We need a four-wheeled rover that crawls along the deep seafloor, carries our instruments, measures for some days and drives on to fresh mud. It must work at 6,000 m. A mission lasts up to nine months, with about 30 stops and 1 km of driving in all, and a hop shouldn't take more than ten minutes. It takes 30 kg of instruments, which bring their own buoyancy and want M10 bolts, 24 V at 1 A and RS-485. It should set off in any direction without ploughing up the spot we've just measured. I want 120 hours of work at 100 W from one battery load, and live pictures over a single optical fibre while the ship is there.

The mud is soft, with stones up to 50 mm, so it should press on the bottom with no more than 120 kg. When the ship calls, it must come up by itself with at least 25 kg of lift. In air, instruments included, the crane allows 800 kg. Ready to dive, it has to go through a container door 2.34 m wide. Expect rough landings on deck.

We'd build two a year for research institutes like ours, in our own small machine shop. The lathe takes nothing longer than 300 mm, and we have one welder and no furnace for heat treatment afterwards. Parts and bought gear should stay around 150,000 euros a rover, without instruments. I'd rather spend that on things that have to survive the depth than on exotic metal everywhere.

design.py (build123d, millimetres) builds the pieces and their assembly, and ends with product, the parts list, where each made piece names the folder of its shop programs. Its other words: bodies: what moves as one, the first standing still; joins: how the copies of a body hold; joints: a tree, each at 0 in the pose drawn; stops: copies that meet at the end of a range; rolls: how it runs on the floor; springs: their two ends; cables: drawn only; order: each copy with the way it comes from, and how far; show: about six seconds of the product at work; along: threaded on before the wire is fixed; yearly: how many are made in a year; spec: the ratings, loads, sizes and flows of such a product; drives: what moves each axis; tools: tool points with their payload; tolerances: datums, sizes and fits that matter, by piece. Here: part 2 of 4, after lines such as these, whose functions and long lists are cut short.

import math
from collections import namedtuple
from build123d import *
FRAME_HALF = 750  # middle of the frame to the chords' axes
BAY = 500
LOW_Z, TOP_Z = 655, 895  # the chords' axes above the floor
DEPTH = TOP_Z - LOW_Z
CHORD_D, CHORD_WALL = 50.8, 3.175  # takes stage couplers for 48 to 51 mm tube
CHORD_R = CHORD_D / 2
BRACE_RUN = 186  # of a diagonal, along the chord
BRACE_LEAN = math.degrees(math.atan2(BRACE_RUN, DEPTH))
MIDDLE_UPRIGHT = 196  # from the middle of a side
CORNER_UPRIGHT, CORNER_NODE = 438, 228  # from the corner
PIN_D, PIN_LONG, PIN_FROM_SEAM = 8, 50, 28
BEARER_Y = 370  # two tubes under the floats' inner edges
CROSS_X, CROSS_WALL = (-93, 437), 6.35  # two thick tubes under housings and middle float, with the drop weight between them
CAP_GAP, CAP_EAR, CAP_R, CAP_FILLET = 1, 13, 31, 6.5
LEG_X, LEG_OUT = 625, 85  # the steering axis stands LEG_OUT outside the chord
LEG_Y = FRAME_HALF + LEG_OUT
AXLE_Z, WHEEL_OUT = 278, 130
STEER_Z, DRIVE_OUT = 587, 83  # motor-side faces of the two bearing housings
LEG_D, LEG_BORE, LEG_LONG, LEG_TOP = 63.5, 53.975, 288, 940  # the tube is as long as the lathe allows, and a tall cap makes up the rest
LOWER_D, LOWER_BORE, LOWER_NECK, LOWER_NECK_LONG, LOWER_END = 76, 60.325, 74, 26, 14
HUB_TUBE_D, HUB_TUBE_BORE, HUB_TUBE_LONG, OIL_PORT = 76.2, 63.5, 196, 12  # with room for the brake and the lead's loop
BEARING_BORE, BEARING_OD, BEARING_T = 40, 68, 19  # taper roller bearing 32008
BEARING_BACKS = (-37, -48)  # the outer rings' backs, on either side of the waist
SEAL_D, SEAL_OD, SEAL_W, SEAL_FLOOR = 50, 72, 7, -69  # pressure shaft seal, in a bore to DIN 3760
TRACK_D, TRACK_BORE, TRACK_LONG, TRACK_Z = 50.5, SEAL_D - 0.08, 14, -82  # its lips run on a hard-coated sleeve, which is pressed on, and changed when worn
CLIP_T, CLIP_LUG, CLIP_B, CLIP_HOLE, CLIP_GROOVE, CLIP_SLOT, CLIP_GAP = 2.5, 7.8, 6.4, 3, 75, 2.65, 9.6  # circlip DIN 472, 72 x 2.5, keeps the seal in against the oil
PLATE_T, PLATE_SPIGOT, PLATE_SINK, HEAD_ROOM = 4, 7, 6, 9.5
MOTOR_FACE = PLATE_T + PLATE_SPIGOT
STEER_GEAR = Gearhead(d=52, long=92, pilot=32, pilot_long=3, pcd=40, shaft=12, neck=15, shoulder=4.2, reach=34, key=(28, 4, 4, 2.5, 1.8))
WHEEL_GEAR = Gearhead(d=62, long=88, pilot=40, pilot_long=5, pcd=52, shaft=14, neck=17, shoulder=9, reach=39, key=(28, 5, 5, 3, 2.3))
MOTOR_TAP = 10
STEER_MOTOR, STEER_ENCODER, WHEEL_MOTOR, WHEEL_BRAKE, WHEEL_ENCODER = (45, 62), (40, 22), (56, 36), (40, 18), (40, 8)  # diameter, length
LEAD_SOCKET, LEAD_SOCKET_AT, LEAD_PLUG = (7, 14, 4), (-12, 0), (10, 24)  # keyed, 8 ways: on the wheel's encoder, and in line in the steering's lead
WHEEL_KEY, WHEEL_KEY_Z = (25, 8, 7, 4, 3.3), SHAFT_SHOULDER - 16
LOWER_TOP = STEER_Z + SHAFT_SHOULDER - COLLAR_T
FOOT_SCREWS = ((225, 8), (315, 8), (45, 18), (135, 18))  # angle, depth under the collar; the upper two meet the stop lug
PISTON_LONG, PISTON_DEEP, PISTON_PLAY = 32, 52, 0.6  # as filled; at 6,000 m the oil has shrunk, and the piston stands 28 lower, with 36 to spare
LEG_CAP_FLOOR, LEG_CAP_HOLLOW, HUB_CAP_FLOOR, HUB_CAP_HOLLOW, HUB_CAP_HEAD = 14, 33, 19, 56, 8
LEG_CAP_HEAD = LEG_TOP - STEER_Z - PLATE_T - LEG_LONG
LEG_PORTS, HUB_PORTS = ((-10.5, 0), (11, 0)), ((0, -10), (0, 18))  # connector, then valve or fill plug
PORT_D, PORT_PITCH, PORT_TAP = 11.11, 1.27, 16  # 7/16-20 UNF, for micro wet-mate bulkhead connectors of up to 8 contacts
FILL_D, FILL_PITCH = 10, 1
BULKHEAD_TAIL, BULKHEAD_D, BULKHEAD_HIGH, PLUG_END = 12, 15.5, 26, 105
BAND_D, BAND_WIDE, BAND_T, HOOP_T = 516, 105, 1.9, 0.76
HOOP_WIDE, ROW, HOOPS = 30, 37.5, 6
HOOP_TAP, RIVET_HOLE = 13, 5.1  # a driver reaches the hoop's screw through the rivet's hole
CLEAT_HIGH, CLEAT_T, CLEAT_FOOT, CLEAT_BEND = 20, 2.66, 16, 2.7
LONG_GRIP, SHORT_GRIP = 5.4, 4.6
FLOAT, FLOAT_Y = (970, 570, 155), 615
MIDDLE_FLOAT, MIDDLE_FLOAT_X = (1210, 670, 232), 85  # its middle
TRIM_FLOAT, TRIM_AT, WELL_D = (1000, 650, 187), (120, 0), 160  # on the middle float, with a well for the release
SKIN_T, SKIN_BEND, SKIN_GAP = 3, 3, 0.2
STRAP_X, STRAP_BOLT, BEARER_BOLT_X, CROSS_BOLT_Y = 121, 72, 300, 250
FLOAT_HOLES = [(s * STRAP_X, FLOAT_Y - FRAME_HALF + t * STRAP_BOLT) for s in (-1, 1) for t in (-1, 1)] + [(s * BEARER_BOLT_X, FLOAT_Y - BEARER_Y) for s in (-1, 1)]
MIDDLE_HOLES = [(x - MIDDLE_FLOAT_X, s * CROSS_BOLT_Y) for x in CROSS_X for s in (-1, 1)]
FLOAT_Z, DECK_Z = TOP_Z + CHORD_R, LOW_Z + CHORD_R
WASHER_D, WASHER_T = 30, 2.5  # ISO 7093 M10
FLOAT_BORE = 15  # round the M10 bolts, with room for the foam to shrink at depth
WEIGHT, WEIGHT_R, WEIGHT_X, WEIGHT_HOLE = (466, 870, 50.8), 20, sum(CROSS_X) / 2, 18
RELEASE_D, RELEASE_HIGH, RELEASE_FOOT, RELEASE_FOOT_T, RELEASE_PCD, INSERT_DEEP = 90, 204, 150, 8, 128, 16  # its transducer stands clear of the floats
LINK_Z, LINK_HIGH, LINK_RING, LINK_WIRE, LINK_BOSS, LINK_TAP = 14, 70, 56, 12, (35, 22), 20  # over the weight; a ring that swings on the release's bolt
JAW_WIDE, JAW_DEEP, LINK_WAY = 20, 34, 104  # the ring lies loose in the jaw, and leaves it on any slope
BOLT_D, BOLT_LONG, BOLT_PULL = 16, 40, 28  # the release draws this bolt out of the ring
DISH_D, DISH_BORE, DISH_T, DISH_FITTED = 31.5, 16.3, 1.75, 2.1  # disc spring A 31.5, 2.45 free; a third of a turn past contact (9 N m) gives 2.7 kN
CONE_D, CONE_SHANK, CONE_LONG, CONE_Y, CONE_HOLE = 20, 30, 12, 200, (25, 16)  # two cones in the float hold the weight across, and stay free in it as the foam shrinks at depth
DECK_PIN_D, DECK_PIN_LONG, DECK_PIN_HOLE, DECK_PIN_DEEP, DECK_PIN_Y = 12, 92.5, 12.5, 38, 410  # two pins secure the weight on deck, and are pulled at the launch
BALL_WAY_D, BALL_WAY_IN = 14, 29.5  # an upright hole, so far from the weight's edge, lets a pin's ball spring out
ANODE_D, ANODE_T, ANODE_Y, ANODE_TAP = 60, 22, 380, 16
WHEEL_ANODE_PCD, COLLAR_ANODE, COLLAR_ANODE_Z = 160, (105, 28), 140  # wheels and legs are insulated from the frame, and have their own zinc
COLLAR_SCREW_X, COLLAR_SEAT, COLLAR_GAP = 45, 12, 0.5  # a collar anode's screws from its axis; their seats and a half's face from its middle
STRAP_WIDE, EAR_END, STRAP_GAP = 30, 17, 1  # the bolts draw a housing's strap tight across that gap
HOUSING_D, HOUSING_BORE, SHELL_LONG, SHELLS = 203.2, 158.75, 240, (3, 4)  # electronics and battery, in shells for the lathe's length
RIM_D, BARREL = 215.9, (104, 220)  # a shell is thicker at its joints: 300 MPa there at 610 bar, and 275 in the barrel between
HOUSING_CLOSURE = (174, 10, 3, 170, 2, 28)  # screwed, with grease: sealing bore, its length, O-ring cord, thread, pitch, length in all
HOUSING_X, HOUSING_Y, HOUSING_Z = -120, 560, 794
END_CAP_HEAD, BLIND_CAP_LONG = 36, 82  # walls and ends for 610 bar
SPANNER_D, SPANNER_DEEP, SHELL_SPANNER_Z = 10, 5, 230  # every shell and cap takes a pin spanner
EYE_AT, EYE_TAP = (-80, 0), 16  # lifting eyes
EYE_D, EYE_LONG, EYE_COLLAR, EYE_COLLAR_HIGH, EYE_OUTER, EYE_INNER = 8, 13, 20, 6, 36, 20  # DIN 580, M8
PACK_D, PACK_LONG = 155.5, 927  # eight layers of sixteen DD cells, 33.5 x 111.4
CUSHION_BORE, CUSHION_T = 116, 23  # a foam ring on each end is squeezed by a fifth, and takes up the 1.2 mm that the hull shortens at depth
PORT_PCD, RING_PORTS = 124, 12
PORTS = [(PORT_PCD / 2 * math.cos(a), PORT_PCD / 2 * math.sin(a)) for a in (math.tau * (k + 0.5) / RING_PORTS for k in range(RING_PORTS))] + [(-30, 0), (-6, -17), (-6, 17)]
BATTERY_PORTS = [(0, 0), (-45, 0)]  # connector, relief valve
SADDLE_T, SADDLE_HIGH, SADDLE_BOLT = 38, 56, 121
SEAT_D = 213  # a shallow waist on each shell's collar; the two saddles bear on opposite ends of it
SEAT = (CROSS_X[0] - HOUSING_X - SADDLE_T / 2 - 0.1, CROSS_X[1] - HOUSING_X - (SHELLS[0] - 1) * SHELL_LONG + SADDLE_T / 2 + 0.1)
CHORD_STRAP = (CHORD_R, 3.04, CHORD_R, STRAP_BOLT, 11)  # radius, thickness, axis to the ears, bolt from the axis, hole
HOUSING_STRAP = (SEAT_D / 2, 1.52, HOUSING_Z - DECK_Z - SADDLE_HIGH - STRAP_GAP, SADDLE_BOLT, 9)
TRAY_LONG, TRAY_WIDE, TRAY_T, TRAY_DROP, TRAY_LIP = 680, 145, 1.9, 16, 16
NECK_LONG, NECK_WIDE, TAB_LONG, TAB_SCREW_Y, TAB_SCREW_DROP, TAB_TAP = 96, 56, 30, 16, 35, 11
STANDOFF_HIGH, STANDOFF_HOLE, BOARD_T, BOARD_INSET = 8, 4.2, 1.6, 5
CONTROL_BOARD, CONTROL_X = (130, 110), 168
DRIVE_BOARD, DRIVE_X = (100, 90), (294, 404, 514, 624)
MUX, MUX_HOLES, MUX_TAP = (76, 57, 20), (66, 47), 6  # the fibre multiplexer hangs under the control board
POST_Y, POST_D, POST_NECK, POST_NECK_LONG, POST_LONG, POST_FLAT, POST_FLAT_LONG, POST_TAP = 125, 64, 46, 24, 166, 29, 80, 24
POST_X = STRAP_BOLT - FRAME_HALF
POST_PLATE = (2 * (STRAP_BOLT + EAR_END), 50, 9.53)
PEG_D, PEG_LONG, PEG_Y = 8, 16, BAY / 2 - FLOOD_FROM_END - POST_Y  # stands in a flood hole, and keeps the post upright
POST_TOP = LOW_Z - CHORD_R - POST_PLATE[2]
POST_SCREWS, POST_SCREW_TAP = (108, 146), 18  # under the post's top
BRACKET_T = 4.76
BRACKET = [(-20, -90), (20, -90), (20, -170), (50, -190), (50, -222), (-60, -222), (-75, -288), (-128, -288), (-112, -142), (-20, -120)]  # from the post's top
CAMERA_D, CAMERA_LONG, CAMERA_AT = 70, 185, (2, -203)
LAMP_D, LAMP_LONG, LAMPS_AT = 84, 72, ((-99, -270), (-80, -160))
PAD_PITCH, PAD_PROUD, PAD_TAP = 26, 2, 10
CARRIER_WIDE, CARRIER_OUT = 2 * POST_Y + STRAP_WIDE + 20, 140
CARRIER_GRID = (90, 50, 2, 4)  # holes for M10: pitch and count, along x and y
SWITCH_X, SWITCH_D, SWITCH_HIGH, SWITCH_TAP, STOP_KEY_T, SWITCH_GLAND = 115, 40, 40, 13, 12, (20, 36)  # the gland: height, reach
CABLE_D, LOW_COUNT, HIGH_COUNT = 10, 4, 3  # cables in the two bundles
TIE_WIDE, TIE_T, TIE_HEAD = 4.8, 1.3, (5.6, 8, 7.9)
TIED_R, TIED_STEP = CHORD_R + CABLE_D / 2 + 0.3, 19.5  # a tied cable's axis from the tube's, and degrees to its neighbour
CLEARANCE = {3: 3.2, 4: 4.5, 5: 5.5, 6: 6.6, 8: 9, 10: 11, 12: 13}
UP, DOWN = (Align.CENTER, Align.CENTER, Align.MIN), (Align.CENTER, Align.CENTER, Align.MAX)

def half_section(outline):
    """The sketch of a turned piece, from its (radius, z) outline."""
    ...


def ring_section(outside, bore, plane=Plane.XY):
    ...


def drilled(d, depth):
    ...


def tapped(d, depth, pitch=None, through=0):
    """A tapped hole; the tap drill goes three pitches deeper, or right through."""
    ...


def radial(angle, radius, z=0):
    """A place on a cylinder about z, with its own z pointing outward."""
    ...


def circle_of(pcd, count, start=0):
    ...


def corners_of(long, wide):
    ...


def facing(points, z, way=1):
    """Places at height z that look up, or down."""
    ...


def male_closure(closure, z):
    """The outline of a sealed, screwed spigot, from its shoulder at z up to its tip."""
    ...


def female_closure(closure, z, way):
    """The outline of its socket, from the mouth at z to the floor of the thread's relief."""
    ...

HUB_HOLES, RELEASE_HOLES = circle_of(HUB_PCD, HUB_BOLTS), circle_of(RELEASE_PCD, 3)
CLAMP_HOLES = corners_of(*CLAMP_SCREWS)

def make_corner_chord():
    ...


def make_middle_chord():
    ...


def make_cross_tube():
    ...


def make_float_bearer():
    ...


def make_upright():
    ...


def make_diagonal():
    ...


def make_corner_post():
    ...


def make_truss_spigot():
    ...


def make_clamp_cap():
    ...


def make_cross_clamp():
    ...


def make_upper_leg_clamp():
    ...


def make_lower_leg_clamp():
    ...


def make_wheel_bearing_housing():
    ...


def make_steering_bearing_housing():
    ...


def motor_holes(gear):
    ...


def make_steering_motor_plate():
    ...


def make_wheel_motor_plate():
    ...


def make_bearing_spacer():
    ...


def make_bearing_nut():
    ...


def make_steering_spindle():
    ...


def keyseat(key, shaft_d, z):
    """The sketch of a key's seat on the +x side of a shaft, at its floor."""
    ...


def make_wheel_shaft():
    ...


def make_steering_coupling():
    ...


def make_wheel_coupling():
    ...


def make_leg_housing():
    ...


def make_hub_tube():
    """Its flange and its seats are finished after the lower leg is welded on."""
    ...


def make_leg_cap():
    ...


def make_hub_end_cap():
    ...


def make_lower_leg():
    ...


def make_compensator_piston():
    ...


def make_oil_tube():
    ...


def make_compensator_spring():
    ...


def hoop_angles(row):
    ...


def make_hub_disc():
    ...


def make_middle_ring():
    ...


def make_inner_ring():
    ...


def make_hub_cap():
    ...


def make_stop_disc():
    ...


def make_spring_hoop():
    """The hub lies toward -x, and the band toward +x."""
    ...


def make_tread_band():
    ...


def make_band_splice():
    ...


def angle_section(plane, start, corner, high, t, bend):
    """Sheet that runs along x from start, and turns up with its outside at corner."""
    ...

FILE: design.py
def make_cleat():
    with BuildPart() as cleat:
        extrude(angle_section(Plane.XZ, -CLEAT_FOOT / 2, CLEAT_FOOT / 2 + CLEAT_BEND + CLEAT_T, CLEAT_HIGH, CLEAT_T, CLEAT_BEND), amount=BAND_WIDE / 2, both=True)
        with GridLocations(0, ROW, 1, 3):
            Hole(RIVET_HOLE / 2)
    return cleat.part


# ================================================================ floats, straps, drop weight
def float_skin(size, holes):
    """A lid folded from one sheet; the glue that bonds it to the foam fills its corners. The rim lies on z = 0."""
    long, wide, high = size
    corner = SKIN_BEND + SKIN_T
    with BuildPart() as skin:
        for plane, across, along, lap in ((Plane.YZ, wide, long, corner), (Plane.XZ, long, wide, SKIN_BEND - SKIN_GAP)):
            with BuildSketch(plane):
                RectangleRounded(across, 2 * high, corner)
                RectangleRounded(across - 2 * SKIN_T, 2 * (high - SKIN_T), SKIN_BEND, mode=Mode.SUBTRACT)
                split(bisect_by=Plane.XZ, keep=Keep.BOTTOM)
            extrude(amount=along / 2 - corner, both=True)
            with BuildSketch(plane):
                with GridLocations(across - SKIN_T, 0, 2, 1):
                    Rectangle(SKIN_T, high - corner - SKIN_T, align=(Align.CENTER, Align.MIN))
            extrude(amount=along / 2 - corner + lap, both=True)
        for x, y, d in holes:
            with Locations((x, y, high)):
                drilled(d, SKIN_T)
    return skin.part


def float_core(size, holes):
    long, wide, high = size
    with BuildPart() as core:
        Box(long - 2 * (SKIN_T + SKIN_GAP), wide - 2 * (SKIN_T + SKIN_GAP), high - SKIN_T, align=UP)
        chamfer(core.edges().group_by(Axis.Z)[-1], SKIN_BEND)
        for x, y, d in holes:
            with Locations((x, y, high)):
                drilled(d, high)
    return core.part


TOP_FLOAT_BORES = [(x, y, FLOAT_BORE) for x, y in FLOAT_HOLES]
MIDDLE_FLOAT_BORES = [(x, y, FLOAT_BORE) for x, y in MIDDLE_HOLES] + [(WEIGHT_X - MIDDLE_FLOAT_X, 0, LINK_WAY)]
INSERTS = [(WEIGHT_X - MIDDLE_FLOAT_X + x, y) for x, y in RELEASE_HOLES]
CONES = [(0, s * CONE_Y) for s in (-1, 1)]  # from the weight's middle
MIDDLE_SKIN_BORES = MIDDLE_FLOAT_BORES + [(x, y, CLEARANCE[8]) for x, y in INSERTS]
TRIM_FLOAT_BORES = [(x + MIDDLE_FLOAT_X - TRIM_AT[0], y - TRIM_AT[1], FLOAT_BORE) for x, y in MIDDLE_HOLES] + [(WEIGHT_X - TRIM_AT[0], -TRIM_AT[1], WELL_D)]


def make_top_float_skin():
    return float_skin(FLOAT, TOP_FLOAT_BORES)


def make_top_float_core():
    return float_core(FLOAT, TOP_FLOAT_BORES)


def make_middle_float_skin():
    return float_skin(MIDDLE_FLOAT, MIDDLE_SKIN_BORES)


def make_middle_float_core():
    with BuildPart() as core:
        add(float_core(MIDDLE_FLOAT, MIDDLE_FLOAT_BORES))
        with Locations(*facing(INSERTS, MIDDLE_FLOAT[2] - SKIN_T)):
            drilled(8, INSERT_DEEP)
        with Locations((WEIGHT_X - MIDDLE_FLOAT_X, 0, 0)), Locations(*facing(CONES, 0, -1)):
            drilled(CONE_D + 0.2, CONE_SHANK)
    return core.part


def make_trim_float_skin():
    return float_skin(TRIM_FLOAT, TRIM_FLOAT_BORES)


def make_trim_float_core():
    return float_core(TRIM_FLOAT, TRIM_FLOAT_BORES)


def strap(radius, t, seat, bolt, hole):
    """A strap over a tube along y; its ears lie seat below the tube's axis."""
    with BuildPart() as bow:
        with BuildSketch(Plane.XZ) as section:
            Circle(radius + t)
            Rectangle(2 * (radius + t), seat, align=(Align.CENTER, Align.MAX))
            with Locations((0, -seat)):
                Rectangle(2 * (bolt + EAR_END), t, align=(Align.CENTER, Align.MIN))
            Circle(radius, mode=Mode.SUBTRACT)
            Rectangle(2 * radius, 2 * radius + seat, align=(Align.CENTER, Align.MAX), mode=Mode.SUBTRACT)
            with Locations((0, -seat)):
                Rectangle(4 * bolt, 2 * radius, align=(Align.CENTER, Align.MAX), mode=Mode.SUBTRACT)
            for x, y, r in ((radius, -seat, 2.5 * t), (radius + t, t - seat, 1.5 * t)):
                fillet([v for v in section.vertices() if math.dist((abs(v.X), v.Y), (x, y)) < 0.01], r)
        extrude(amount=STRAP_WIDE / 2, both=True)
        with Locations((-bolt, 0, 0), (bolt, 0, 0)):
            Hole(hole / 2)
    return bow.part


def make_chord_strap():
    return strap(*CHORD_STRAP)


def make_housing_strap():
    return strap(*HOUSING_STRAP)


def weight_sketch():
    with BuildSketch(mode=Mode.PRIVATE) as plate:
        RectangleRounded(WEIGHT[0], WEIGHT[1], WEIGHT_R)
    return plate.sketch


WEIGHT_PIN_HOLES = [Rot(0, 0, angle) * Pos(WEIGHT[0] / 2, DECK_PIN_Y, WEIGHT[2] / 2) * Rot(0, 90, 0) for angle in (180, 0)]
BALL_WAYS = [(s * (WEIGHT[0] / 2 - BALL_WAY_IN), s * DECK_PIN_Y) for s in (-1, 1)]


def make_drop_weight():
    with BuildPart() as weight:
        extrude(weight_sketch(), amount=WEIGHT[2])
        Hole(WEIGHT_HOLE / 2)
        with Locations(*facing(CONES, WEIGHT[2])):
            drilled(*CONE_HOLE)
        with Locations(*WEIGHT_PIN_HOLES):
            drilled(DECK_PIN_HOLE, DECK_PIN_DEEP)
        with Locations(*BALL_WAYS):
            Hole(BALL_WAY_D / 2)
    return weight.part


def locating_cone_outline():
    return [(0, -CONE_LONG), (CONE_D / 4, -CONE_LONG), (CONE_D / 2, -1), (CONE_D / 2, CONE_SHANK, 1), (0, CONE_SHANK)]


def make_locating_cone():
    with BuildPart() as cone:
        revolve(half_section(locating_cone_outline()), Axis.Z)
    return cone.part


# ================================================================ pressure housings
def waist(across, span):
    return [(RIM_D / 2, span[0]), (across / 2, span[0]), (across / 2, span[1]), (RIM_D / 2, span[1])]


def spanner_holes(z):
    return [radial(angle, RIM_D / 2, z) for angle in (90, 270)]


def shell_outline():
    socket = female_closure(HOUSING_CLOSURE, 0, 1)
    return [(HOUSING_BORE / 2, socket[-1][1], 1), *socket[::-1], (RIM_D / 2, 0, 0.5), *waist(SEAT_D, SEAT), *waist(HOUSING_D, BARREL), (RIM_D / 2, SHELL_LONG, 0.5),
            *male_closure(HOUSING_CLOSURE, SHELL_LONG), (HOUSING_BORE / 2, SHELL_LONG + HOUSING_CLOSURE[5], 1)]


def make_housing_shell():
    with BuildPart() as shell:
        revolve(half_section(shell_outline()), Axis.Z)
        with Locations(*spanner_holes(SHELL_SPANNER_Z)):
            drilled(SPANNER_D, SPANNER_DEEP)
    return shell.part


def blind_cap_outline():
    socket = female_closure(HOUSING_CLOSURE, 0, 1)
    return [(0, socket[-1][1]), *socket[::-1], (RIM_D / 2, 0, 0.5), (RIM_D / 2, BLIND_CAP_LONG, 14), (0, BLIND_CAP_LONG)]


BLIND_SPANNER_HOLES = circle_of(PORT_PCD, 2, 90)


def make_blind_cap():
    with BuildPart() as cap:
        revolve(half_section(blind_cap_outline()), Axis.Z)
        with Locations(*facing(BLIND_SPANNER_HOLES, BLIND_CAP_LONG)):
            drilled(SPANNER_D, SPANNER_DEEP)
        for spot, depth in (((0, 0), ANODE_TAP), (EYE_AT, EYE_TAP)):
            with Locations((*spot, BLIND_CAP_LONG)):
                tapped(8, depth)
    return cap.part


CAP_INNER = HOUSING_CLOSURE[5]
TAB_HOLES = [(TAB_SCREW_DROP, s * TAB_SCREW_Y) for s in (-1, 1)]
TAB_THREADS, EYE_THREAD = (facing(TAB_HOLES, CAP_INNER), 5, TAB_TAP), (facing([EYE_AT], -END_CAP_HEAD, -1), EYE_D, EYE_TAP)


def end_cap_outline():
    return [(0, -END_CAP_HEAD), (RIM_D / 2, -END_CAP_HEAD, 6), (RIM_D / 2, 0, 0.5), *male_closure(HOUSING_CLOSURE, 0), (0, CAP_INNER)]


def end_cap(ports, places, d, depth):
    """With its ports, and tapped holes at those places."""
    with BuildPart() as cap:
        revolve(half_section(end_cap_outline()), Axis.Z)
        with Locations(*facing(ports, -END_CAP_HEAD, -1)):
            tapped(PORT_D, PORT_TAP, PORT_PITCH, through=END_CAP_HEAD + CAP_INNER)
        with Locations(*places):
            tapped(d, depth)
        with Locations(*spanner_holes(-END_CAP_HEAD / 2)):
            drilled(SPANNER_D, SPANNER_DEEP)
    return cap.part


def make_connector_cap():
    return end_cap(PORTS, *TAB_THREADS)


def make_battery_cap():
    return end_cap(BATTERY_PORTS, *EYE_THREAD)


def make_battery_cushion():
    with BuildPart() as cushion:
        extrude(ring_section(PACK_D, CUSHION_BORE), amount=CUSHION_T)
    return cushion.part


def saddle_section():
    with BuildSketch(mode=Mode.PRIVATE) as section:
        Rectangle(2 * (SADDLE_BOLT + EAR_END), SADDLE_HIGH, align=(Align.CENTER, Align.MIN))
        with Locations((0, HOUSING_Z - DECK_Z)):
            Circle(SEAT_D / 2, mode=Mode.SUBTRACT)
    return section.sketch


def make_saddle():
    with BuildPart() as saddle:
        extrude(saddle_section(), amount=SADDLE_T / 2, both=True)
        with Locations(*[Pos(s * SADDLE_BOLT, SADDLE_HIGH, 0) * Rot(-90, 0, 0) for s in (-1, 1)]):
            drilled(CLEARANCE[8], SADDLE_HIGH)
    return saddle.part


def board_holes(size, x=0):
    return [(x + a, b) for a, b in corners_of(size[0] - 2 * BOARD_INSET, size[1] - 2 * BOARD_INSET)]


STANDOFFS = board_holes(CONTROL_BOARD, CONTROL_X) + [hole for x in DRIVE_X for hole in board_holes(DRIVE_BOARD, x)]
MUX_SCREWS = [(CONTROL_X + x, y) for x, y in corners_of(*MUX_HOLES)]


def make_board_tray():
    """Its top lies on z = 0; the lips slide in the shells' bore, and the tab is screwed to the cap."""
    with BuildPart() as tray:
        for s in (-1, 1):
            extrude(angle_section(Plane(((NECK_LONG + TRAY_LONG) / 2, 0, 0), (0, s, 0), (-s, 0, 0)), 0, TRAY_WIDE / 2, TRAY_LIP, TRAY_T, TRAY_T), amount=(TRAY_LONG - NECK_LONG) / 2, both=True)
        extrude(angle_section(Plane((0, 0, 0), (-1, 0, 0), (0, -1, 0)), -NECK_LONG, 0, TAB_LONG, TRAY_T, TRAY_T), amount=NECK_WIDE / 2, both=True)
        with Locations(*STANDOFFS):
            drilled(STANDOFF_HOLE, TRAY_T)
        with Locations(*MUX_SCREWS):
            drilled(CLEARANCE[3], TRAY_T)
        with Locations(*[Pos(0, y, TRAY_DROP - down) * Rot(0, -90, 0) for down, y in TAB_HOLES]):
            drilled(CLEARANCE[5], TRAY_T)
    return tray.part


def bare_board(size):
    with BuildPart() as board:
        Box(*size, BOARD_T, align=UP)
        with Locations(*board_holes(size)):
            Hole(CLEARANCE[3] / 2)
    return board.part


def make_drive_board():
    return bare_board(DRIVE_BOARD)


def make_control_board():
    return bare_board(CONTROL_BOARD)


# ================================================================ camera post
def post_plate_sketch():
    with BuildSketch(mode=Mode.PRIVATE) as plate:
        RectangleRounded(POST_PLATE[0], POST_PLATE[1], 8)
        with GridLocations(2 * STRAP_BOLT, 0, 2, 1):
            Circle(CLEARANCE[10] / 2, mode=Mode.SUBTRACT)
    return plate.sketch


def make_post_plate():
    with BuildPart() as plate:
        extrude(post_plate_sketch(), amount=POST_PLATE[2])
        with Locations((0, PEG_Y, 0)):
            Hole(PEG_D / 2)
    return plate.part


def camera_post_outline():
    return [(0, 0), (POST_NECK / 2, 0, 1), (POST_NECK / 2, -POST_NECK_LONG), (POST_D / 2, -POST_NECK_LONG, 2), (POST_D / 2, -POST_LONG, 2), (0, -POST_LONG)]


def make_camera_post():
    with BuildPart() as post:
        revolve(half_section(camera_post_outline()), Axis.Z)
        tapped(10, POST_TAP)
        with Locations((0, POST_FLAT, -POST_LONG)):
            Box(POST_D, POST_D, POST_FLAT_LONG, align=(Align.CENTER, Align.MIN, Align.MIN), mode=Mode.SUBTRACT)
        with Locations(*[radial(90, POST_FLAT, -down) for down in POST_SCREWS]):
            tapped(8, POST_SCREW_TAP)
    return post.part


def pad_holes(x, z):
    return [(x - PAD_PITCH / 2, z), (x + PAD_PITCH / 2, z)]


def bracket_sketch():
    with BuildSketch(mode=Mode.PRIVATE) as bracket:
        Polygon(*BRACKET[::-1], align=None)
        fillet(bracket.vertices(), 8)
        with Locations(*[(0, -down) for down in POST_SCREWS]):
            Circle(CLEARANCE[8] / 2, mode=Mode.SUBTRACT)
        with Locations(*[hole for at in (CAMERA_AT, *LAMPS_AT) for hole in pad_holes(*at)]):
            Circle(CLEARANCE[6] / 2, mode=Mode.SUBTRACT)
    return bracket.sketch


def make_camera_bracket():
    with BuildPart() as bracket:
        extrude(bracket_sketch(), amount=BRACKET_T, dir=(0, 0, 1))
    return bracket.part


# ================================================================ instrument plate
CARRIER_BOLTS = corners_of(2 * STRAP_BOLT, 2 * POST_Y)
CARRIER_PEGS = [(0, s * (POST_Y + PEG_Y)) for s in (-1, 1)]


def instrument_plate_sketch():
    inward = STRAP_BOLT + EAR_END
    with BuildSketch(mode=Mode.PRIVATE) as plate:
        with Locations(((CARRIER_OUT - inward) / 2, 0)):
            RectangleRounded(CARRIER_OUT + inward, CARRIER_WIDE, 8)
        with Locations(*CARRIER_BOLTS):
            Circle(CLEARANCE[10] / 2, mode=Mode.SUBTRACT)
        with GridLocations(*CARRIER_GRID):
            Circle(CLEARANCE[10] / 2, mode=Mode.SUBTRACT)
    return plate.sketch


def make_instrument_plate():
    with BuildPart() as plate:
        extrude(instrument_plate_sketch(), amount=POST_PLATE[2])
        with Locations(*CARRIER_PEGS):
            Hole(PEG_D / 2)
        with Locations(*pad_holes(SWITCH_X, 0)):
            Hole(CLEARANCE[6] / 2)
    return plate.part


# ================================================================ bought units
def turned(outline):
    with BuildPart() as part:
        revolve(half_section(outline), Axis.Z)
    return part.part


def hexagon(flats, z=0):
    with BuildSketch(Plane.XY.offset(z), mode=Mode.PRIVATE) as section:
        RegularPolygon(flats / 2, 6, major_radius=False)
    return section.sketch


def socket_screw(d, long, head, high, key):
    """ISO 4762; like all screws it bears on z = 0, and its shank points down."""
    with BuildPart() as screw:
        revolve(half_section([(0, -long), (d / 2, -long, 0.6), (d / 2, 0), (head / 2, 0), (head / 2, high, d / 10), (0, high)]), Axis.Z)
        extrude(hexagon(key, high), amount=-0.55 * high, mode=Mode.SUBTRACT)
    return screw.part


def round_head_screw(d, long, head, high, key):
    """ISO 7380."""
    with BuildPart() as screw:
        with BuildSketch(Plane.XZ):
            with BuildLine():
                Polyline((0.35 * d, high), (0, high), (0, -long), (0.4 * d, -long), (d / 2, 0.1 * d - long), (d / 2, 0), (head / 2, 0), (head / 2, 0.15 * high))
                RadiusArc((0.35 * d, high), (head / 2, 0.15 * high), d)
            make_face()
        revolve(axis=Axis.Z)
        extrude(hexagon(key, high), amount=-0.6 * high, mode=Mode.SUBTRACT)
    return screw.part


def hexagon_bolt(d, long, flats, high):
    """ISO 4017."""
    with BuildPart() as bolt:
        revolve(half_section([(0, -long), (d / 2, -long, 0.6), (d / 2, 0), (0, 0)]), Axis.Z)
        extrude(hexagon(flats), amount=high)
    return bolt.part


def insert_nut(d, flats, metal, high):
    """ISO 7040."""
    with BuildPart() as nut:
        extrude(hexagon(flats), amount=metal)
        Cylinder(0.47 * flats, high, align=UP)
        Hole(d / 2)
    return nut.part


def thin_nut(d, flats, high):
    """ISO 4035."""
    with BuildPart() as nut:
        extrude(hexagon(flats), amount=high)
        Hole(d / 2)
    return nut.part


def plain_ring(outside, bore, high):
    with BuildPart() as ring:
        extrude(ring_section(outside, bore), amount=high)
    return ring.part


def o_ring(bore, cord):
    with BuildPart() as ring:
        Torus((bore + cord) / 2, cord / 2)
    return ring.part


def rivet(grip, d=5, head=8.8, high=3):
    with BuildPart() as part:
        with BuildSketch(Plane.XZ):
            with BuildLine():
                Polyline((head / 2, 0), (d / 2, 0), (d / 2, -grip), (head / 2, -grip))
                RadiusArc((head / 2, -grip), (0, -grip - high), 4.75)
                Line((0, -grip - high), (0, high))
                RadiusArc((0, high), (head / 2, 0), 4.75)
            make_face()
        revolve(axis=Axis.Z)
    return part.part


def parallel_key(key):
    with BuildPart() as part:
        with BuildSketch():
            SlotOverall(key[0], key[1])
        extrude(amount=key[2])
        chamfer(part.faces().filter_by(Axis.Z).edges(), 0.3)
    return part.part


def make_truss_pin():
    with BuildPart() as pin:
        revolve(half_section([(PIN_D / 2 - 1.5, 0), (PIN_D / 2, 0, 0.7), (PIN_D / 2, -PIN_LONG, 0.7), (PIN_D / 2 - 1.5, -PIN_LONG)]), Axis.Z)
        Box(1, PIN_D, PIN_LONG, align=(Align.CENTER, Align.MAX, Align.MAX), mode=Mode.SUBTRACT)
    return pin.part


RACE_ANGLE, ROLLER_LEAN, RACE_APEX, ROLLER_AT, ROLLER_LONG, ROLLERS, CUP_WIDE = 13.86, 12.36, -114.3, 126.2, 12.9, 22, 14.5


def make_bearing_cup():
    race = [(0.04 + (z - RACE_APEX) * math.tan(math.radians(RACE_ANGLE)), z) for z in (CUP_WIDE, 0)]
    return turned([(BEARING_OD / 2, 0, 0.8), (BEARING_OD / 2, CUP_WIDE), *race])


def make_bearing_cone():
    taper = math.tan(math.radians(RACE_ANGLE - ROLLER_LEAN))
    low, high = [(0.1 + (z - RACE_APEX) * math.tan(math.radians(2 * ROLLER_LEAN - RACE_ANGLE)), z) for z in (2.5, 15.4)]
    with BuildPart() as cone:
        revolve(half_section([(BEARING_BORE / 2, 0), (low[0] + 0.8, 0), (low[0] + 0.8, low[1]), low, high, (high[0] + 2.3, high[1]), (high[0] + 2.3, BEARING_T),
                              (BEARING_BORE / 2, BEARING_T, 0.8)]), Axis.Z)
        with Locations(*[Rot(0, 0, 360 * k / ROLLERS) * Pos(0, 0, RACE_APEX) * Rot(0, ROLLER_LEAN, 0) * Pos(0, 0, ROLLER_AT) for k in range(ROLLERS)]):
            Cone((ROLLER_AT - ROLLER_LONG / 2) * taper, (ROLLER_AT + ROLLER_LONG / 2) * taper, ROLLER_LONG)
    return cone.part


def make_shaft_seal():
    r, out = TRACK_D / 2, SEAL_OD / 2
    case = [(out, 0, 0.8), (out, SEAL_W, 0.8), (out - 3, SEAL_W), (out - 3, 2.2)]
    lips = [(2.4, 2.2), (2.4, 3.2), (3.2, 4.2), (2.6, 6), (1.8, 6), (0, 4.6), (1.6, 2.2), (0, 0.8), (0, 0.3), (1.8, 0)]
    return turned(case + [(r + a, z) for a, z in lips])


def make_seal_circlip():
    outer = CLIP_GROOVE / 2
    reach, across = outer - CLIP_LUG + CLIP_HOLE, CLIP_GAP / 2 + CLIP_HOLE  # a plier hole from the middle of the ring, and of the gap
    turn = math.asin(across / reach)
    with BuildPart() as ring:
        with BuildSketch() as flat:
            Circle(outer + CLIP_B)
            with Locations((0, -0.2 * CLIP_B)):
                Circle(outer - 0.8 * CLIP_B, mode=Mode.SUBTRACT)
            with Locations(Rot(0, 0, math.degrees(turn))), Locations((-CLIP_GAP / 4, -outer)):
                Rectangle(2 * CLIP_HOLE + CLIP_GAP / 2, 2 * CLIP_LUG)
            mirror(about=Plane.YZ)
            Circle(outer, mode=Mode.INTERSECT)
            Rectangle(CLIP_GAP, 2 * outer, align=(Align.CENTER, Align.MAX), mode=Mode.SUBTRACT)
            fillet(flat.vertices(), 0.2 * CLIP_B)
            with Locations(*[(side * across, -reach * math.cos(turn)) for side in (-1, 1)]):
                Circle(CLIP_HOLE / 2, mode=Mode.SUBTRACT)
        extrude(amount=CLIP_T)
    return ring.part


def gearhead(gear):
    """Its face lies on z = 0, and the shaft points down."""
    bore = gear.neck / 2 + 0.05
    with BuildPart() as head:
        revolve(half_section([(bore, -gear.pilot_long), (gear.pilot / 2, -gear.pilot_long, 0.4), (gear.pilot / 2, 0), (gear.d / 2, 0, 0.5), (gear.d / 2, gear.long, 1),
                              (0, gear.long), (0, 20), (bore, 20)]), Axis.Z)
        with Locations(*facing(motor_holes(gear), 0, -1)):
            drilled(5, MOTOR_TAP)
    return head.part


def can(size):
    return turned([(0, 0), (size[0] / 2, 0), (size[0] / 2, size[1], 1.5), (0, size[1])])


def make_wheel_encoder():
    with BuildPart() as encoder:
        add(can(WHEEL_ENCODER))
        with Locations((*LEAD_SOCKET_AT, WHEEL_ENCODER[1])):
            Box(*LEAD_SOCKET, align=UP)
    return encoder.part


def key_middle(gear):
    return -(gear.shoulder + gear.reach) / 2


def output_shaft(gear):
    r, neck = gear.shaft / 2, gear.neck / 2
    with BuildPart() as shaft:
        revolve(half_section([(0, -gear.reach), (r, -gear.reach, 0.6), (r, -gear.shoulder), (neck, -gear.shoulder), (neck, 19.9), (0, 19.9)]), Axis.Z)
        extrude(keyseat(gear.key, gear.shaft, key_middle(gear)), amount=gear.key[2], mode=Mode.SUBTRACT)
    return shaft.part


def make_bulkhead_connector():
    with BuildPart() as connector:
        revolve(half_section([(0, -BULKHEAD_TAIL), (PORT_D / 2, -BULKHEAD_TAIL, 0.7), (PORT_D / 2, 0), (BULKHEAD_D / 2, 0), (BULKHEAD_D / 2, BULKHEAD_HIGH), (0, BULKHEAD_HIGH)]), Axis.Z)
        extrude(hexagon(19), amount=7)
    return connector.part


SLEEVE_FROM, SLEEVE_TO, SLEEVE_D = 12, 46, 23
SLEEVE_LIP = [(BULKHEAD_D / 2, SLEEVE_TO - 5), (6.5, SLEEVE_TO - 5), (6.5, SLEEVE_TO)]  # it bears on the plug's shoulder


def plug(end, tip):
    return turned([(0, BULKHEAD_HIGH), (BULKHEAD_D / 2, BULKHEAD_HIGH), *SLEEVE_LIP, (9.5, SLEEVE_TO), (9.5, SLEEVE_TO + 20), (tip / 2, end), (0, end)])


def make_locking_sleeve():
    return turned([(BULKHEAD_D / 2, SLEEVE_FROM), (SLEEVE_D / 2, SLEEVE_FROM, 1), (SLEEVE_D / 2, SLEEVE_TO, 1.5), *SLEEVE_LIP[::-1]])


def make_bleed_valve():
    with BuildPart() as valve:
        revolve(half_section([(0, -9), (FILL_D / 2, -9, 0.6), (FILL_D / 2, 0), (6, 0), (6, 72), (8, 72), (8, 92), (5, 92), (4, 112), (0, 112)]), Axis.Z)
        extrude(hexagon(15), amount=8)
        with Locations(radial(0, 6, 82)):
            Cylinder(3.5, 16, align=UP)
    return valve.part


def make_relief_valve():
    with BuildPart() as valve:
        revolve(half_section([(0, -BULKHEAD_TAIL), (PORT_D / 2, -BULKHEAD_TAIL, 0.7), (PORT_D / 2, 0), (8.5, 0), (8.5, 16, 1.5), (0, 16)]), Axis.Z)
        extrude(hexagon(19), amount=7)
    return valve.part


def make_fill_plug():
    with BuildPart() as part:
        revolve(half_section([(0, -8), (FILL_D / 2, -8, 0.7), (FILL_D / 2, 0), (7, 0), (7, 3, 0.5), (0, 3)]), Axis.Z)
        extrude(hexagon(5, 3), amount=-5, mode=Mode.SUBTRACT)
    return part.part


PACK_GAP = (SHELLS[1] * SHELL_LONG + 2 * HOUSING_CLOSURE[4] - PACK_LONG) / 2
PACK_SOCKET, PACK_SOCKET_R, PULL_STRAP = (6, 12, 16), 50, (90, 25, 14)


def make_battery_pack():
    """A shrink-wrapped stack of cells, with a socket on its foot and a webbing strap on its head."""
    long, wide, high = PULL_STRAP
    with BuildPart() as pack:
        with Locations((0, 0, PACK_LONG)):
            Box(long, wide, high, align=UP)
            Box(long - 3, wide, high - 1.5, align=UP, mode=Mode.SUBTRACT)
        revolve(half_section([(0, 0), (PACK_D / 2, 0, 1), (PACK_D / 2, PACK_LONG, 1), (0, PACK_LONG)]), Axis.Z)
        with Locations((PACK_SOCKET_R, 0, 0)):
            Box(*PACK_SOCKET, align=(Align.CENTER, Align.MIN, Align.MAX))
    return pack.part


def upright_ring(outside, wire, top):
    """An eye that stands in the XZ plane."""
    with Locations(Pos(0, 0, top - outside / 2) * Rot(90, 0, 0)):
        Torus((outside - wire) / 2, wire / 2)


def make_eye_bolt():
    wire = (EYE_OUTER - EYE_INNER) / 2
    with BuildPart() as bolt:
        revolve(half_section([(0, -EYE_LONG), (EYE_D / 2, -EYE_LONG, 0.75), (EYE_D / 2, 0), (EYE_COLLAR / 2, 0), (EYE_COLLAR / 2, EYE_COLLAR_HIGH / 2), (wire / 4, EYE_COLLAR_HIGH),
                              (0, EYE_COLLAR_HIGH)]), Axis.Z)
        upright_ring(EYE_OUTER, wire, EYE_OUTER + 0.5)
    return bolt.part


COLLAR_SCREW = Pos(COLLAR_SCREW_X, COLLAR_SEAT, COLLAR_ANODE[1] / 2) * Rot(-90, 0, 0)


def make_collar_anode():
    """One half; its screw goes into the other half's thread."""
    with BuildPart() as half:
        extrude(ring_section(COLLAR_ANODE[0], HUB_TUBE_D), amount=COLLAR_ANODE[1])
        split(bisect_by=Plane.XZ.offset(-COLLAR_GAP), keep=Keep.BOTTOM)
        with Locations(COLLAR_SCREW):
            drilled(CLEARANCE[5], COLLAR_SEAT)
            Cylinder(HEAD_ROOM / 2, HUB_TUBE_D, align=UP, mode=Mode.SUBTRACT)
        with Locations(Pos(-COLLAR_SCREW_X, 0, COLLAR_ANODE[1] / 2) * Rot(90, 0, 0)):
            drilled(5, HUB_TUBE_D)
    return half.part


def make_multiplexer():
    with BuildPart() as unit:
        Box(*MUX, align=DOWN)
        with Locations(*corners_of(*MUX_HOLES)):
            drilled(3, MUX_TAP)
    return unit.part


def make_stop_switch():
    """The reed contact lies dry inside; its key stands in the shallow seat on top."""
    r = SWITCH_D / 2
    with BuildPart() as switch:
        revolve(half_section([(0, 0), (r, 0, 0.5), (r, SWITCH_HIGH + 2), (r - 3, SWITCH_HIGH + 2), (r - 5, SWITCH_HIGH), (0, SWITCH_HIGH)]), Axis.Z)
        with Locations(radial(-90, 0, SWITCH_GLAND[0])):
            Cylinder(8, SWITCH_GLAND[1], align=UP)
        with Locations(*facing(pad_holes(0, 0), 0, -1)):
            drilled(6, SWITCH_TAP)
    return switch.part


def make_stop_key():
    with BuildPart() as key:
        Cylinder(SWITCH_D / 2 - 5.2, STOP_KEY_T, align=UP)
        upright_ring(56, 6, STOP_KEY_T + 52)
    return key.part


def sensor_can(d, long):
    """A pressure can along x on a screw pad at z = 0, with its port recessed at -x and a gland at +x."""
    with BuildPart() as unit:
        with Locations(Pos(-long / 2, 0, d / 2 + PAD_PROUD) * Rot(0, 90, 0)):
            add(turned([(0, 5), (d / 2 - 9, 5), (d / 2 - 7, 0), (d / 2, 0, 2), (d / 2, 24), (d / 2 - 2, 24), (d / 2 - 2, long, 5), (9, long), (7, long + 18), (0, long + 18)]))
        Box(PAD_PITCH + 14, 18, PAD_TAP + 4, align=UP)
        with Locations(*facing(pad_holes(0, 0), 0, -1)):
            drilled(6, PAD_TAP + 1)
    return unit.part


LINK_TOP = LINK_Z + LINK_HIGH - MIDDLE_FLOAT[2]  # from the release's flange

RELEASE_BOLT = Pos(0, BOLT_LONG / 2, LINK_TOP - LINK_WIRE - BOLT_D / 2) * Rot(90, 0, 0)


def make_release():
    """Its flange lies on z = 0. What draws the bolt is not drawn."""
    r, jaw = RELEASE_D / 2, LINK_TOP + 1
    with BuildPart() as release:
        revolve(half_section([(0, jaw - JAW_DEEP), (r, jaw - JAW_DEEP, 3), (r, 0), (RELEASE_FOOT / 2, 0), (RELEASE_FOOT / 2, RELEASE_FOOT_T, 1), (r, RELEASE_FOOT_T),
                              (r, RELEASE_HIGH - 34, 3), (30, RELEASE_HIGH - 34), (30, RELEASE_HIGH, 8), (0, RELEASE_HIGH)]), Axis.Z)
        with Locations(*RELEASE_HOLES):
            Hole(CLEARANCE[8] / 2)
        with Locations((0, 0, jaw)):
            Box(RELEASE_D, JAW_WIDE, JAW_DEEP, align=DOWN, mode=Mode.SUBTRACT)
        with Locations(RELEASE_BOLT):
            Cylinder(BOLT_D / 2 + 0.05, RELEASE_D, align=UP, mode=Mode.SUBTRACT)
    return release.part


def make_release_link():
    with BuildPart() as link:
        Cylinder(LINK_BOSS[0] / 2, LINK_BOSS[1], align=UP)
        upright_ring(LINK_RING, LINK_WIRE, LINK_HIGH)
        with Locations(*facing([(0, 0)], 0, -1)):
            drilled(16, LINK_TAP)
    return link.part


def make_disc_spring():
    return turned([(DISH_D / 2, 0), (DISH_D / 2, DISH_T), (DISH_BORE / 2, DISH_FITTED), (DISH_BORE / 2, DISH_FITTED - DISH_T)])


def make_deck_pin():
    """Its spring ball is not drawn."""
    r = DECK_PIN_D / 2
    with BuildPart() as deck_pin:
        revolve(half_section([(0, -DECK_PIN_LONG), (r, -DECK_PIN_LONG, 1.5), (r, 0), (r + 3, 0), (r + 3, 10, 1), (0, 10)]), Axis.Z)
        upright_ring(40, 3, 44)
    return deck_pin.part


def tie_section(count, grow):
    """Round a tube on the origin, and that many cables side by side on its +x side."""
    tube, wire, half = CHORD_R + grow, CABLE_D / 2 + 0.3 + grow, (count - 1) * TIED_STEP / 2
    wrap = math.degrees(math.acos((tube - wire) / TIED_R))
    with BuildSketch(mode=Mode.PRIVATE) as section:
        with BuildLine():
            if half:
                CenterArc((0, 0), TIED_R + wire, 0, half)
            Line(CenterArc(circle_of(2 * TIED_R, 1, half)[0], wire, half, wrap) @ 1, CenterArc((0, 0), tube, half + wrap, 180 - half - wrap) @ 0)
            mirror(about=Plane.XZ)
        make_face()
    return section.sketch


def cable_tie(count):
    with BuildPart() as tie:
        extrude(tie_section(count, TIE_T), amount=TIE_WIDE / 2, both=True)
        with Locations(Rot(0, 0, 80) * Pos(CHORD_R + TIE_HEAD[0] / 2, 0, 0)):
            Box(*TIE_HEAD)
        extrude(tie_section(count, 0), amount=TIE_HEAD[2], both=True, mode=Mode.SUBTRACT)
    return tie.part


def threaded_rod(d, long):
    return turned([(0, 0), (d / 2, 0), (d / 2, -long, 0.6), (0, -long)])


def pin(d, long):
    return turned([(0, 0), (d / 2, 0, 0.4), (d / 2, long, 0.4), (0, long)])


# ================================================================ places
def frame_at(origin, x, z):
    return Plane(origin, x_dir=x, z_dir=z).location


def at(place, x=0, y=0, z=0):
    return [round(v, 3) for v in (place * Pos(x, y, z)).position]


def way(place, x=0, y=0, z=1):
    return [round(a - b, 4) for a, b in zip((place * Pos(x, y, z)).position, place.position)]


FLIP, LEVELS = Rot(180, 0, 0), (-DEPTH / 2, DEPTH / 2)
SIDES = [Rot(0, 0, 90 * k) * Pos(0, -FRAME_HALF, LOW_Z + DEPTH / 2) for k in range(4)]  # near, right, far, left
CORNERS = [side * Pos(-FRAME_HALF, 0, 0) for side in SIDES]  # each at the start of its side
ARMS = (Rot(0, 0, 0), Rot(0, 0, 90))
MITRED = (Rot(0, 0, 0), frame_at((0, 0, 0), (0, 1, 0), (0, 0, -1)))


def upright_at(x):
    return frame_at((x, 0, 0), (0, 0, 1), (1, 0, 0))


def diagonals_at(node, rise):
    """Two diagonals that meet at the node, on the upper chord or (rise = -1) on the lower."""
    across, up = math.sin(math.radians(BRACE_LEAN)), math.cos(math.radians(BRACE_LEAN))
    return [frame_at((node - s * BRACE_RUN / 2, 0, 0), (s * across, 0, rise * up), (s * up, 0, -rise * across)) for s in (1, -1)]


SEAMS = [side * Pos(s * BAY / 2, 0, z) for side in SIDES for s in (-1, 1) for z in LEVELS]

LEGS = [Pos(sx * LEG_X, sy * LEG_Y, 0) * Rot(0, 0, 90 + 90 * sy) for sy in (-1, 1) for sx in (-1, 1)]  # -y is outboard
STEERS = [leg * Pos(0, 0, STEER_Z) for leg in LEGS]
DRIVES = [leg * Pos(0, -DRIVE_OUT, AXLE_Z) * Rot(-90, 0, 0) for leg in LEGS]
CARTRIDGES = STEERS + DRIVES
WHEELS = [leg * Pos(0, -WHEEL_OUT, AXLE_Z) * Rot(90, 0, 0) for leg in LEGS]
LOWERS = [leg * Pos(0, 0, LOWER_TOP) for leg in LEGS]
PISTONS = [lower * Pos(0, 0, -PISTON_DEEP) for lower in LOWERS]
LEG_CAPS = [steer * Pos(0, 0, PLATE_T + LEG_LONG) * FLIP for steer in STEERS]
HUB_CAPS = [drive * Pos(0, 0, PLATE_T + HUB_TUBE_LONG) * FLIP for drive in DRIVES]
DRIVE_PORTS = [[cap * port for port in facing(ports, -head, -1)] for caps, ports, head in ((LEG_CAPS, LEG_PORTS, LEG_CAP_HEAD), (HUB_CAPS, HUB_PORTS, HUB_CAP_HEAD)) for cap in caps]
BEARINGS = [cartridge * place for cartridge in CARTRIDGES for place in (Pos(0, 0, BEARING_BACKS[0]), Pos(0, 0, BEARING_BACKS[1]) * FLIP)]
STEER_KEY_AT, WHEEL_KEY_AT = (frame_at((gear.shaft / 2 - gear.key[3], 0, MOTOR_FACE + key_middle(gear)), (0, 0, 1), (1, 0, 0)) for gear in (STEER_GEAR, WHEEL_GEAR))
FOOT_PLACES = [radial(angle, LOWER_NECK / 2, -down) for angle, down in FOOT_SCREWS]
COLLAR_HALVES = [drive * Pos(0, 0, COLLAR_ANODE_Z) * Rot(0, 0, angle) for drive in DRIVES for angle in (0, 180)]
HOOP_ROWS = [(angle, row) for row in (-ROW, 0, ROW) for angle in hoop_angles(row)]

CROSS_CLAMPS = [frame_at((x, s * FRAME_HALF, LOW_Z), (0, 0, -s), (1, 0, 0)) for x in CROSS_X for s in (-1, 1)]
CLAMP_CAPS = [leg * frame_at((0, LEG_OUT, z), (0, 0, -1), (1, 0, 0)) for leg in LEGS for z in (LOW_Z, TOP_Z)] + CROSS_CLAMPS

HOUSINGS = [Pos(HOUSING_X - (count - SHELLS[0]) * SHELL_LONG, s * HOUSING_Y, HOUSING_Z) * Rot(0, 90, 0) for s, count in zip((-1, 1), SHELLS)]  # electronics, battery
HOUSING_PORTS = [HOUSINGS[0] * port for port in facing(PORTS, -END_CAP_HEAD, -1)]
BATTERY_PORT, RELIEF_PORT = (HOUSINGS[1] * port for port in facing(BATTERY_PORTS, -END_CAP_HEAD, -1))
BLIND_CAPS = [housing * Pos(0, 0, count * SHELL_LONG) for housing, count in zip(HOUSINGS, SHELLS)]
BLIND_ENDS = [cap * Pos(0, 0, BLIND_CAP_LONG) for cap in BLIND_CAPS]
EYES = [*[end * Pos(*EYE_AT, 0) for end in BLIND_ENDS], HOUSINGS[1] * EYE_THREAD[0][0]]
PACK = HOUSINGS[1] * Pos(0, 0, CAP_INNER + PACK_GAP)
PORT_OF = {"wheel 3": 0, "camera": 1, "lamp 2": 2, "battery": 3, "stop": 4, "tether": 5, "steer 1": 6, "instrument": 7, "steer 4": 8, "wheel 4": 9, "wheel 2": 10, "wheel 1": 11,
           "steer 3": 12, "steer 2": 13, "lamp 1": 14}
FIBRE_PORT, SPARE_PORT = HOUSING_PORTS[PORT_OF["tether"]], HOUSING_PORTS[PORT_OF["instrument"]]
BULKHEADS = [ports[0] for ports in DRIVE_PORTS] + [port for port in HOUSING_PORTS if port is not FIBRE_PORT] + [BATTERY_PORT]
PLUGS = [port for port in BULKHEADS if port is not SPARE_PORT]
SADDLES = [(x, s * HOUSING_Y) for s in (-1, 1) for x in CROSS_X]
SADDLE_BOLTS = [(x, y + s * SADDLE_BOLT) for x, y in SADDLES for s in (-1, 1)]
ANODES = [(x, s * ANODE_Y) for x in CROSS_X for s in (-1, 1)]
TRAY = Pos(HOUSING_X + CAP_INNER, -HOUSING_Y, HOUSING_Z - TRAY_DROP)
BOARD_Z = STANDOFF_HIGH - TRAY_T
MULTIPLEXER = TRAY * Pos(CONTROL_X, 0, -TRAY_T)

TOP_FLOATS = [Rot(0, 0, angle) * Pos(0, -FLOAT_Y, FLOAT_Z) for angle in (0, 180)]
MIDDLE = Pos(MIDDLE_FLOAT_X, 0, DECK_Z)
STRAP_BOLTS = [top * Pos(x, y, 0) for top in TOP_FLOATS for x, y in FLOAT_HOLES[:4]]
BEARER_BOLTS = [top * Pos(x, y, 0) for top in TOP_FLOATS for x, y in FLOAT_HOLES[4:]]
TRIM = Pos(*TRIM_AT, DECK_Z + MIDDLE_FLOAT[2])
FLOAT_STACK = MIDDLE_FLOAT[2] + TRIM_FLOAT[2]
MIDDLE_BOLTS = [MIDDLE * Pos(x, y, 0) for x, y in MIDDLE_HOLES]
RELEASE = Pos(WEIGHT_X, 0, DECK_Z + MIDDLE_FLOAT[2])
BALLAST, LINK = Pos(WEIGHT_X, 0, DECK_Z - WEIGHT[2]), Pos(WEIGHT_X, 0, DECK_Z + LINK_Z)
ROD_LONG, ROD_IN, WEIGHT_WASHER_T, DROP = 115, 18, 3, 300
DISHES = BALLAST * Pos(0, 0, -WEIGHT_WASHER_T - DISH_FITTED)  # where the two disc springs meet, rim to rim
DECK_PINS = [BALLAST * hole * Pos(0, 0, (CROSS_X[1] - CROSS_X[0] + CHORD_D - WEIGHT[0]) / 2) for hole in WEIGHT_PIN_HOLES]

POST = Pos(POST_X, POST_Y, POST_TOP)
POST_BOLTS = [Pos(s * STRAP_BOLT - FRAME_HALF, POST_Y, LOW_Z - CHORD_STRAP[2] + CHORD_STRAP[1]) for s in (1, -1)]
BRACKET_AT = POST * frame_at((0, POST_FLAT + BRACKET_T, 0), (1, 0, 0), (0, -1, 0))
CAMERA = BRACKET_AT * Pos(*CAMERA_AT, BRACKET_T)
LAMPS = [BRACKET_AT * Pos(*spot, 0) * FLIP for spot in LAMPS_AT]
PAD_SCREWS = [unit * Pos(x, y, -BRACKET_T) * FLIP for unit in (CAMERA, *LAMPS) for x, y in pad_holes(0, 0)]

CARRIER = Pos(FRAME_HALF, 0, POST_TOP)
SWITCH = CARRIER * Pos(SWITCH_X, 0, POST_PLATE[2])


def tie_at(tube, heading, side, rise):
    """Its z is the way that the cables run; they lie toward that side of the tube, raised by rise degrees."""
    return frame_at(tube, Vector(*side, 0) * math.cos(math.radians(rise)) + Vector(0, 0, math.sin(math.radians(rise))), (*heading, 0))


LEFT, RIGHT, NEAR, FAR = (-1, 0), (1, 0), (0, -1), (0, 1)
NEAR_TIES = [tie_at((x, -FRAME_HALF, z), heading, FAR, rise) for x, z, heading, rise in ((-470, LOW_Z, LEFT, 25), (60, LOW_Z, RIGHT, 45), (560, LOW_Z, RIGHT, 35), (500, TOP_Z, RIGHT, -30))]
LEFT_TIES = [tie_at((-FRAME_HALF, y, z), FAR, RIGHT, rise) for y, z, rise in ((-100, LOW_Z, 25), (370, LOW_Z, 25), (-100, TOP_Z, -30), (100, TOP_Z, -20))]
RIGHT_TIES = [tie_at((FRAME_HALF, s * y, z), FAR, LEFT, rise) for y, z, rise in ((236, LOW_Z, 20), (100, TOP_Z, -25)) for s in (-1, 1)]
BATTERY_TIE, STOP_TIE = tie_at((-660, BEARER_Y, TOP_Z), RIGHT, FAR, -60), tie_at((520, -BEARER_Y, TOP_Z), RIGHT, NEAR, -50)
TIES = [*NEAR_TIES, *LEFT_TIES, *RIGHT_TIES, BATTERY_TIE, STOP_TIE]
LOW_BUNDLE, HIGH_BUNDLE = tie_at((-FRAME_HALF, -600, LOW_Z), FAR, RIGHT, 10), tie_at((-505, -BEARER_Y, TOP_Z), LEFT, NEAR, -40)


if __name__ == "__main__":
    corner_chord, middle_chord, upright, diagonal, corner_post = make_corner_chord(), make_middle_chord(), make_upright(), make_diagonal(), make_corner_post()
    spigot, truss_pin, bearer, cross_tube, cross_clamp = make_truss_spigot(), make_truss_pin(), make_float_bearer(), make_cross_tube(), make_cross_clamp()
    clamp_cap, upper_clamp, lower_clamp = make_clamp_cap(), make_upper_leg_clamp(), make_lower_leg_clamp()
    steer_housing, steer_plate, steer_coupling, spindle = make_steering_bearing_housing(), make_steering_motor_plate(), make_steering_coupling(), make_steering_spindle()
    wheel_housing, wheel_plate, wheel_coupling, wheel_shaft = make_wheel_bearing_housing(), make_wheel_motor_plate(), make_wheel_coupling(), make_wheel_shaft()
    cup, cone, seal, steer_output, wheel_output = make_bearing_cup(), make_bearing_cone(), make_shaft_seal(), output_shaft(STEER_GEAR), output_shaft(WHEEL_GEAR)
    circlip, track, spacer, bearing_nut = make_seal_circlip(), plain_ring(TRACK_D, TRACK_BORE, TRACK_LONG), make_bearing_spacer(), make_bearing_nut()
    wheel_brake, wheel_encoder, lead_plug, splice = can(WHEEL_BRAKE), make_wheel_encoder(), plain_ring(LEAD_PLUG[0], 4, LEAD_PLUG[1]), make_band_splice()
    cushion, eye_bolt, locating_cone, disc_spring, deck_pin = make_battery_cushion(), make_eye_bolt(), make_locating_cone(), make_disc_spring(), make_deck_pin()
    steer_gear, steer_motor, encoder, wheel_gear, wheel_motor = gearhead(STEER_GEAR), can(STEER_MOTOR), can(STEER_ENCODER), gearhead(WHEEL_GEAR), can(WHEEL_MOTOR)
    leg_housing, leg_cap, lower_leg, hub_tube, hub_end_cap = make_leg_housing(), make_leg_cap(), make_lower_leg(), make_hub_tube(), make_hub_end_cap()
    piston, oil_tube, spring, valve, fill_plug = make_compensator_piston(), make_oil_tube(), make_compensator_spring(), make_bleed_valve(), make_fill_plug()
    hub_disc, middle_ring, inner_ring, hub_cap, stop_disc = make_hub_disc(), make_middle_ring(), make_inner_ring(), make_hub_cap(), make_stop_disc()
    hoop, band, cleat, long_rivet, short_rivet = make_spring_hoop(), make_tread_band(), make_cleat(), rivet(LONG_GRIP), rivet(SHORT_GRIP)
    top_skin, top_core, chord_strap, housing_strap = make_top_float_skin(), make_top_float_core(), make_chord_strap(), make_housing_strap()
    shell, blind_cap, saddle, drive_board = make_housing_shell(), make_blind_cap(), make_saddle(), make_drive_board()
    bulkhead, cable_plug, sleeve, lamp = make_bulkhead_connector(), plug(PLUG_END, CABLE_D + 2), make_locking_sleeve(), sensor_can(LAMP_D, LAMP_LONG)
    steer_key, drive_key, wheel_key, tie, peg = parallel_key(STEER_GEAR.key), parallel_key(WHEEL_GEAR.key), parallel_key(WHEEL_KEY), cable_tie(1), pin(PEG_D, PEG_LONG)
    anode, collar_anode = turned([(4.5, 0), (ANODE_D / 2, 0), (ANODE_D / 2, ANODE_T, 6), (4.5, ANODE_T)]), make_collar_anode()
    drive_ring, cap_ring, end_ring, piston_ring, tube_ring, housing_ring = o_ring(64, 2), o_ring(51, 2), o_ring(62, 2), o_ring(58, 3), o_ring(9, 2), o_ring(168, 3)
    m5x10, m5x20, m5x25 = (socket_screw(5, long, 8.5, 5, 4) for long in (10, 20, 25))
    m8x20, m8x25, m8x35, m8x40, m8x50, m8x80 = (socket_screw(8, long, 13, 8, 6) for long in (20, 25, 35, 40, 50, 80))
    m6x16, m12x35, m6x12, m3x6 = socket_screw(6, 16, 10, 6, 5), socket_screw(12, 35, 18, 12, 10), round_head_screw(6, 12, 10.5, 3.3, 4), round_head_screw(3, 6, 5.7, 1.65, 2)
    m4x10, m6x20 = round_head_screw(4, 10, 7.6, 2.2, 2.5), round_head_screw(6, 20, 10.5, 3.3, 4)
    m8x90, m8x120 = (hexagon_bolt(8, long, 13, 5.3) for long in (90, 120))
    m10x30, m10x180, m10x230 = (hexagon_bolt(10, long, 16, 6.4) for long in (30, 180, 230))
    m8_nut, m10_nut, washer = insert_nut(8, 13, 6.8, 9.2), insert_nut(10, 16, 8.4, 11.4), plain_ring(WASHER_D, 10.5, WASHER_T)
    standoff, plug_seal = plain_ring(STANDOFF_HOLE, 3, STANDOFF_HIGH), plain_ring(16, 10.2, 1.5)

    assembly = Compound(children=[
        *[corner * Pos(0, 0, z) * arm * corner_chord for corner in CORNERS for z in LEVELS for arm in MITRED],  # Corner chord
        *[side * Pos(0, 0, z) * middle_chord for side in SIDES for z in LEVELS],  # Middle chord
        *[corner * upright_at(0) * corner_post for corner in CORNERS],  # Corner post
        *[corner * arm * upright_at(CORNER_UPRIGHT) * upright for corner in CORNERS for arm in ARMS],  # Upright
        *[side * upright_at(s * MIDDLE_UPRIGHT) * upright for side in SIDES for s in (-1, 1)],  # Upright
        *[corner * arm * place * diagonal for k, corner in enumerate(CORNERS) for arm in ARMS for place in diagonals_at(CORNER_NODE, (-1) ** k)],  # Diagonal
        *[side * place * diagonal for side in SIDES for place in diagonals_at(0, 1)],  # Diagonal
        *[seam * Rot(0, 90 - 180 * (k // 2 % 2), 0) * spigot for k, seam in enumerate(SEAMS)],  # Truss spigot
        *[seam * Pos(s * PIN_FROM_SEAM, 0, PIN_LONG / 2) * truss_pin for seam in SEAMS for s in (-1, 1)],  # Truss pin
        *[Pos(0, s * BEARER_Y, TOP_Z) * bearer for s in (-1, 1)],  # Float bearer
        *[Pos(x, 0, LOW_Z) * Rot(0, 0, 90) * cross_tube for x in CROSS_X],  # Cross tube
        *[place * cross_clamp for place in CROSS_CLAMPS],  # Cross clamp
        *[leg * Pos(0, 0, TOP_Z) * upper_clamp for leg in LEGS],  # Upper leg clamp
        *[leg * Pos(0, 0, LOW_Z) * lower_clamp for leg in LEGS],  # Lower leg clamp
        *[place * clamp_cap for place in CLAMP_CAPS],  # Clamp cap
        *[place * Pos(x, CAP_GAP + CAP_EAR, z) * Rot(-90, 0, 0) * m8x40 for place in CLAMP_CAPS for z, x in CLAMP_HOLES],  # Clamp screw
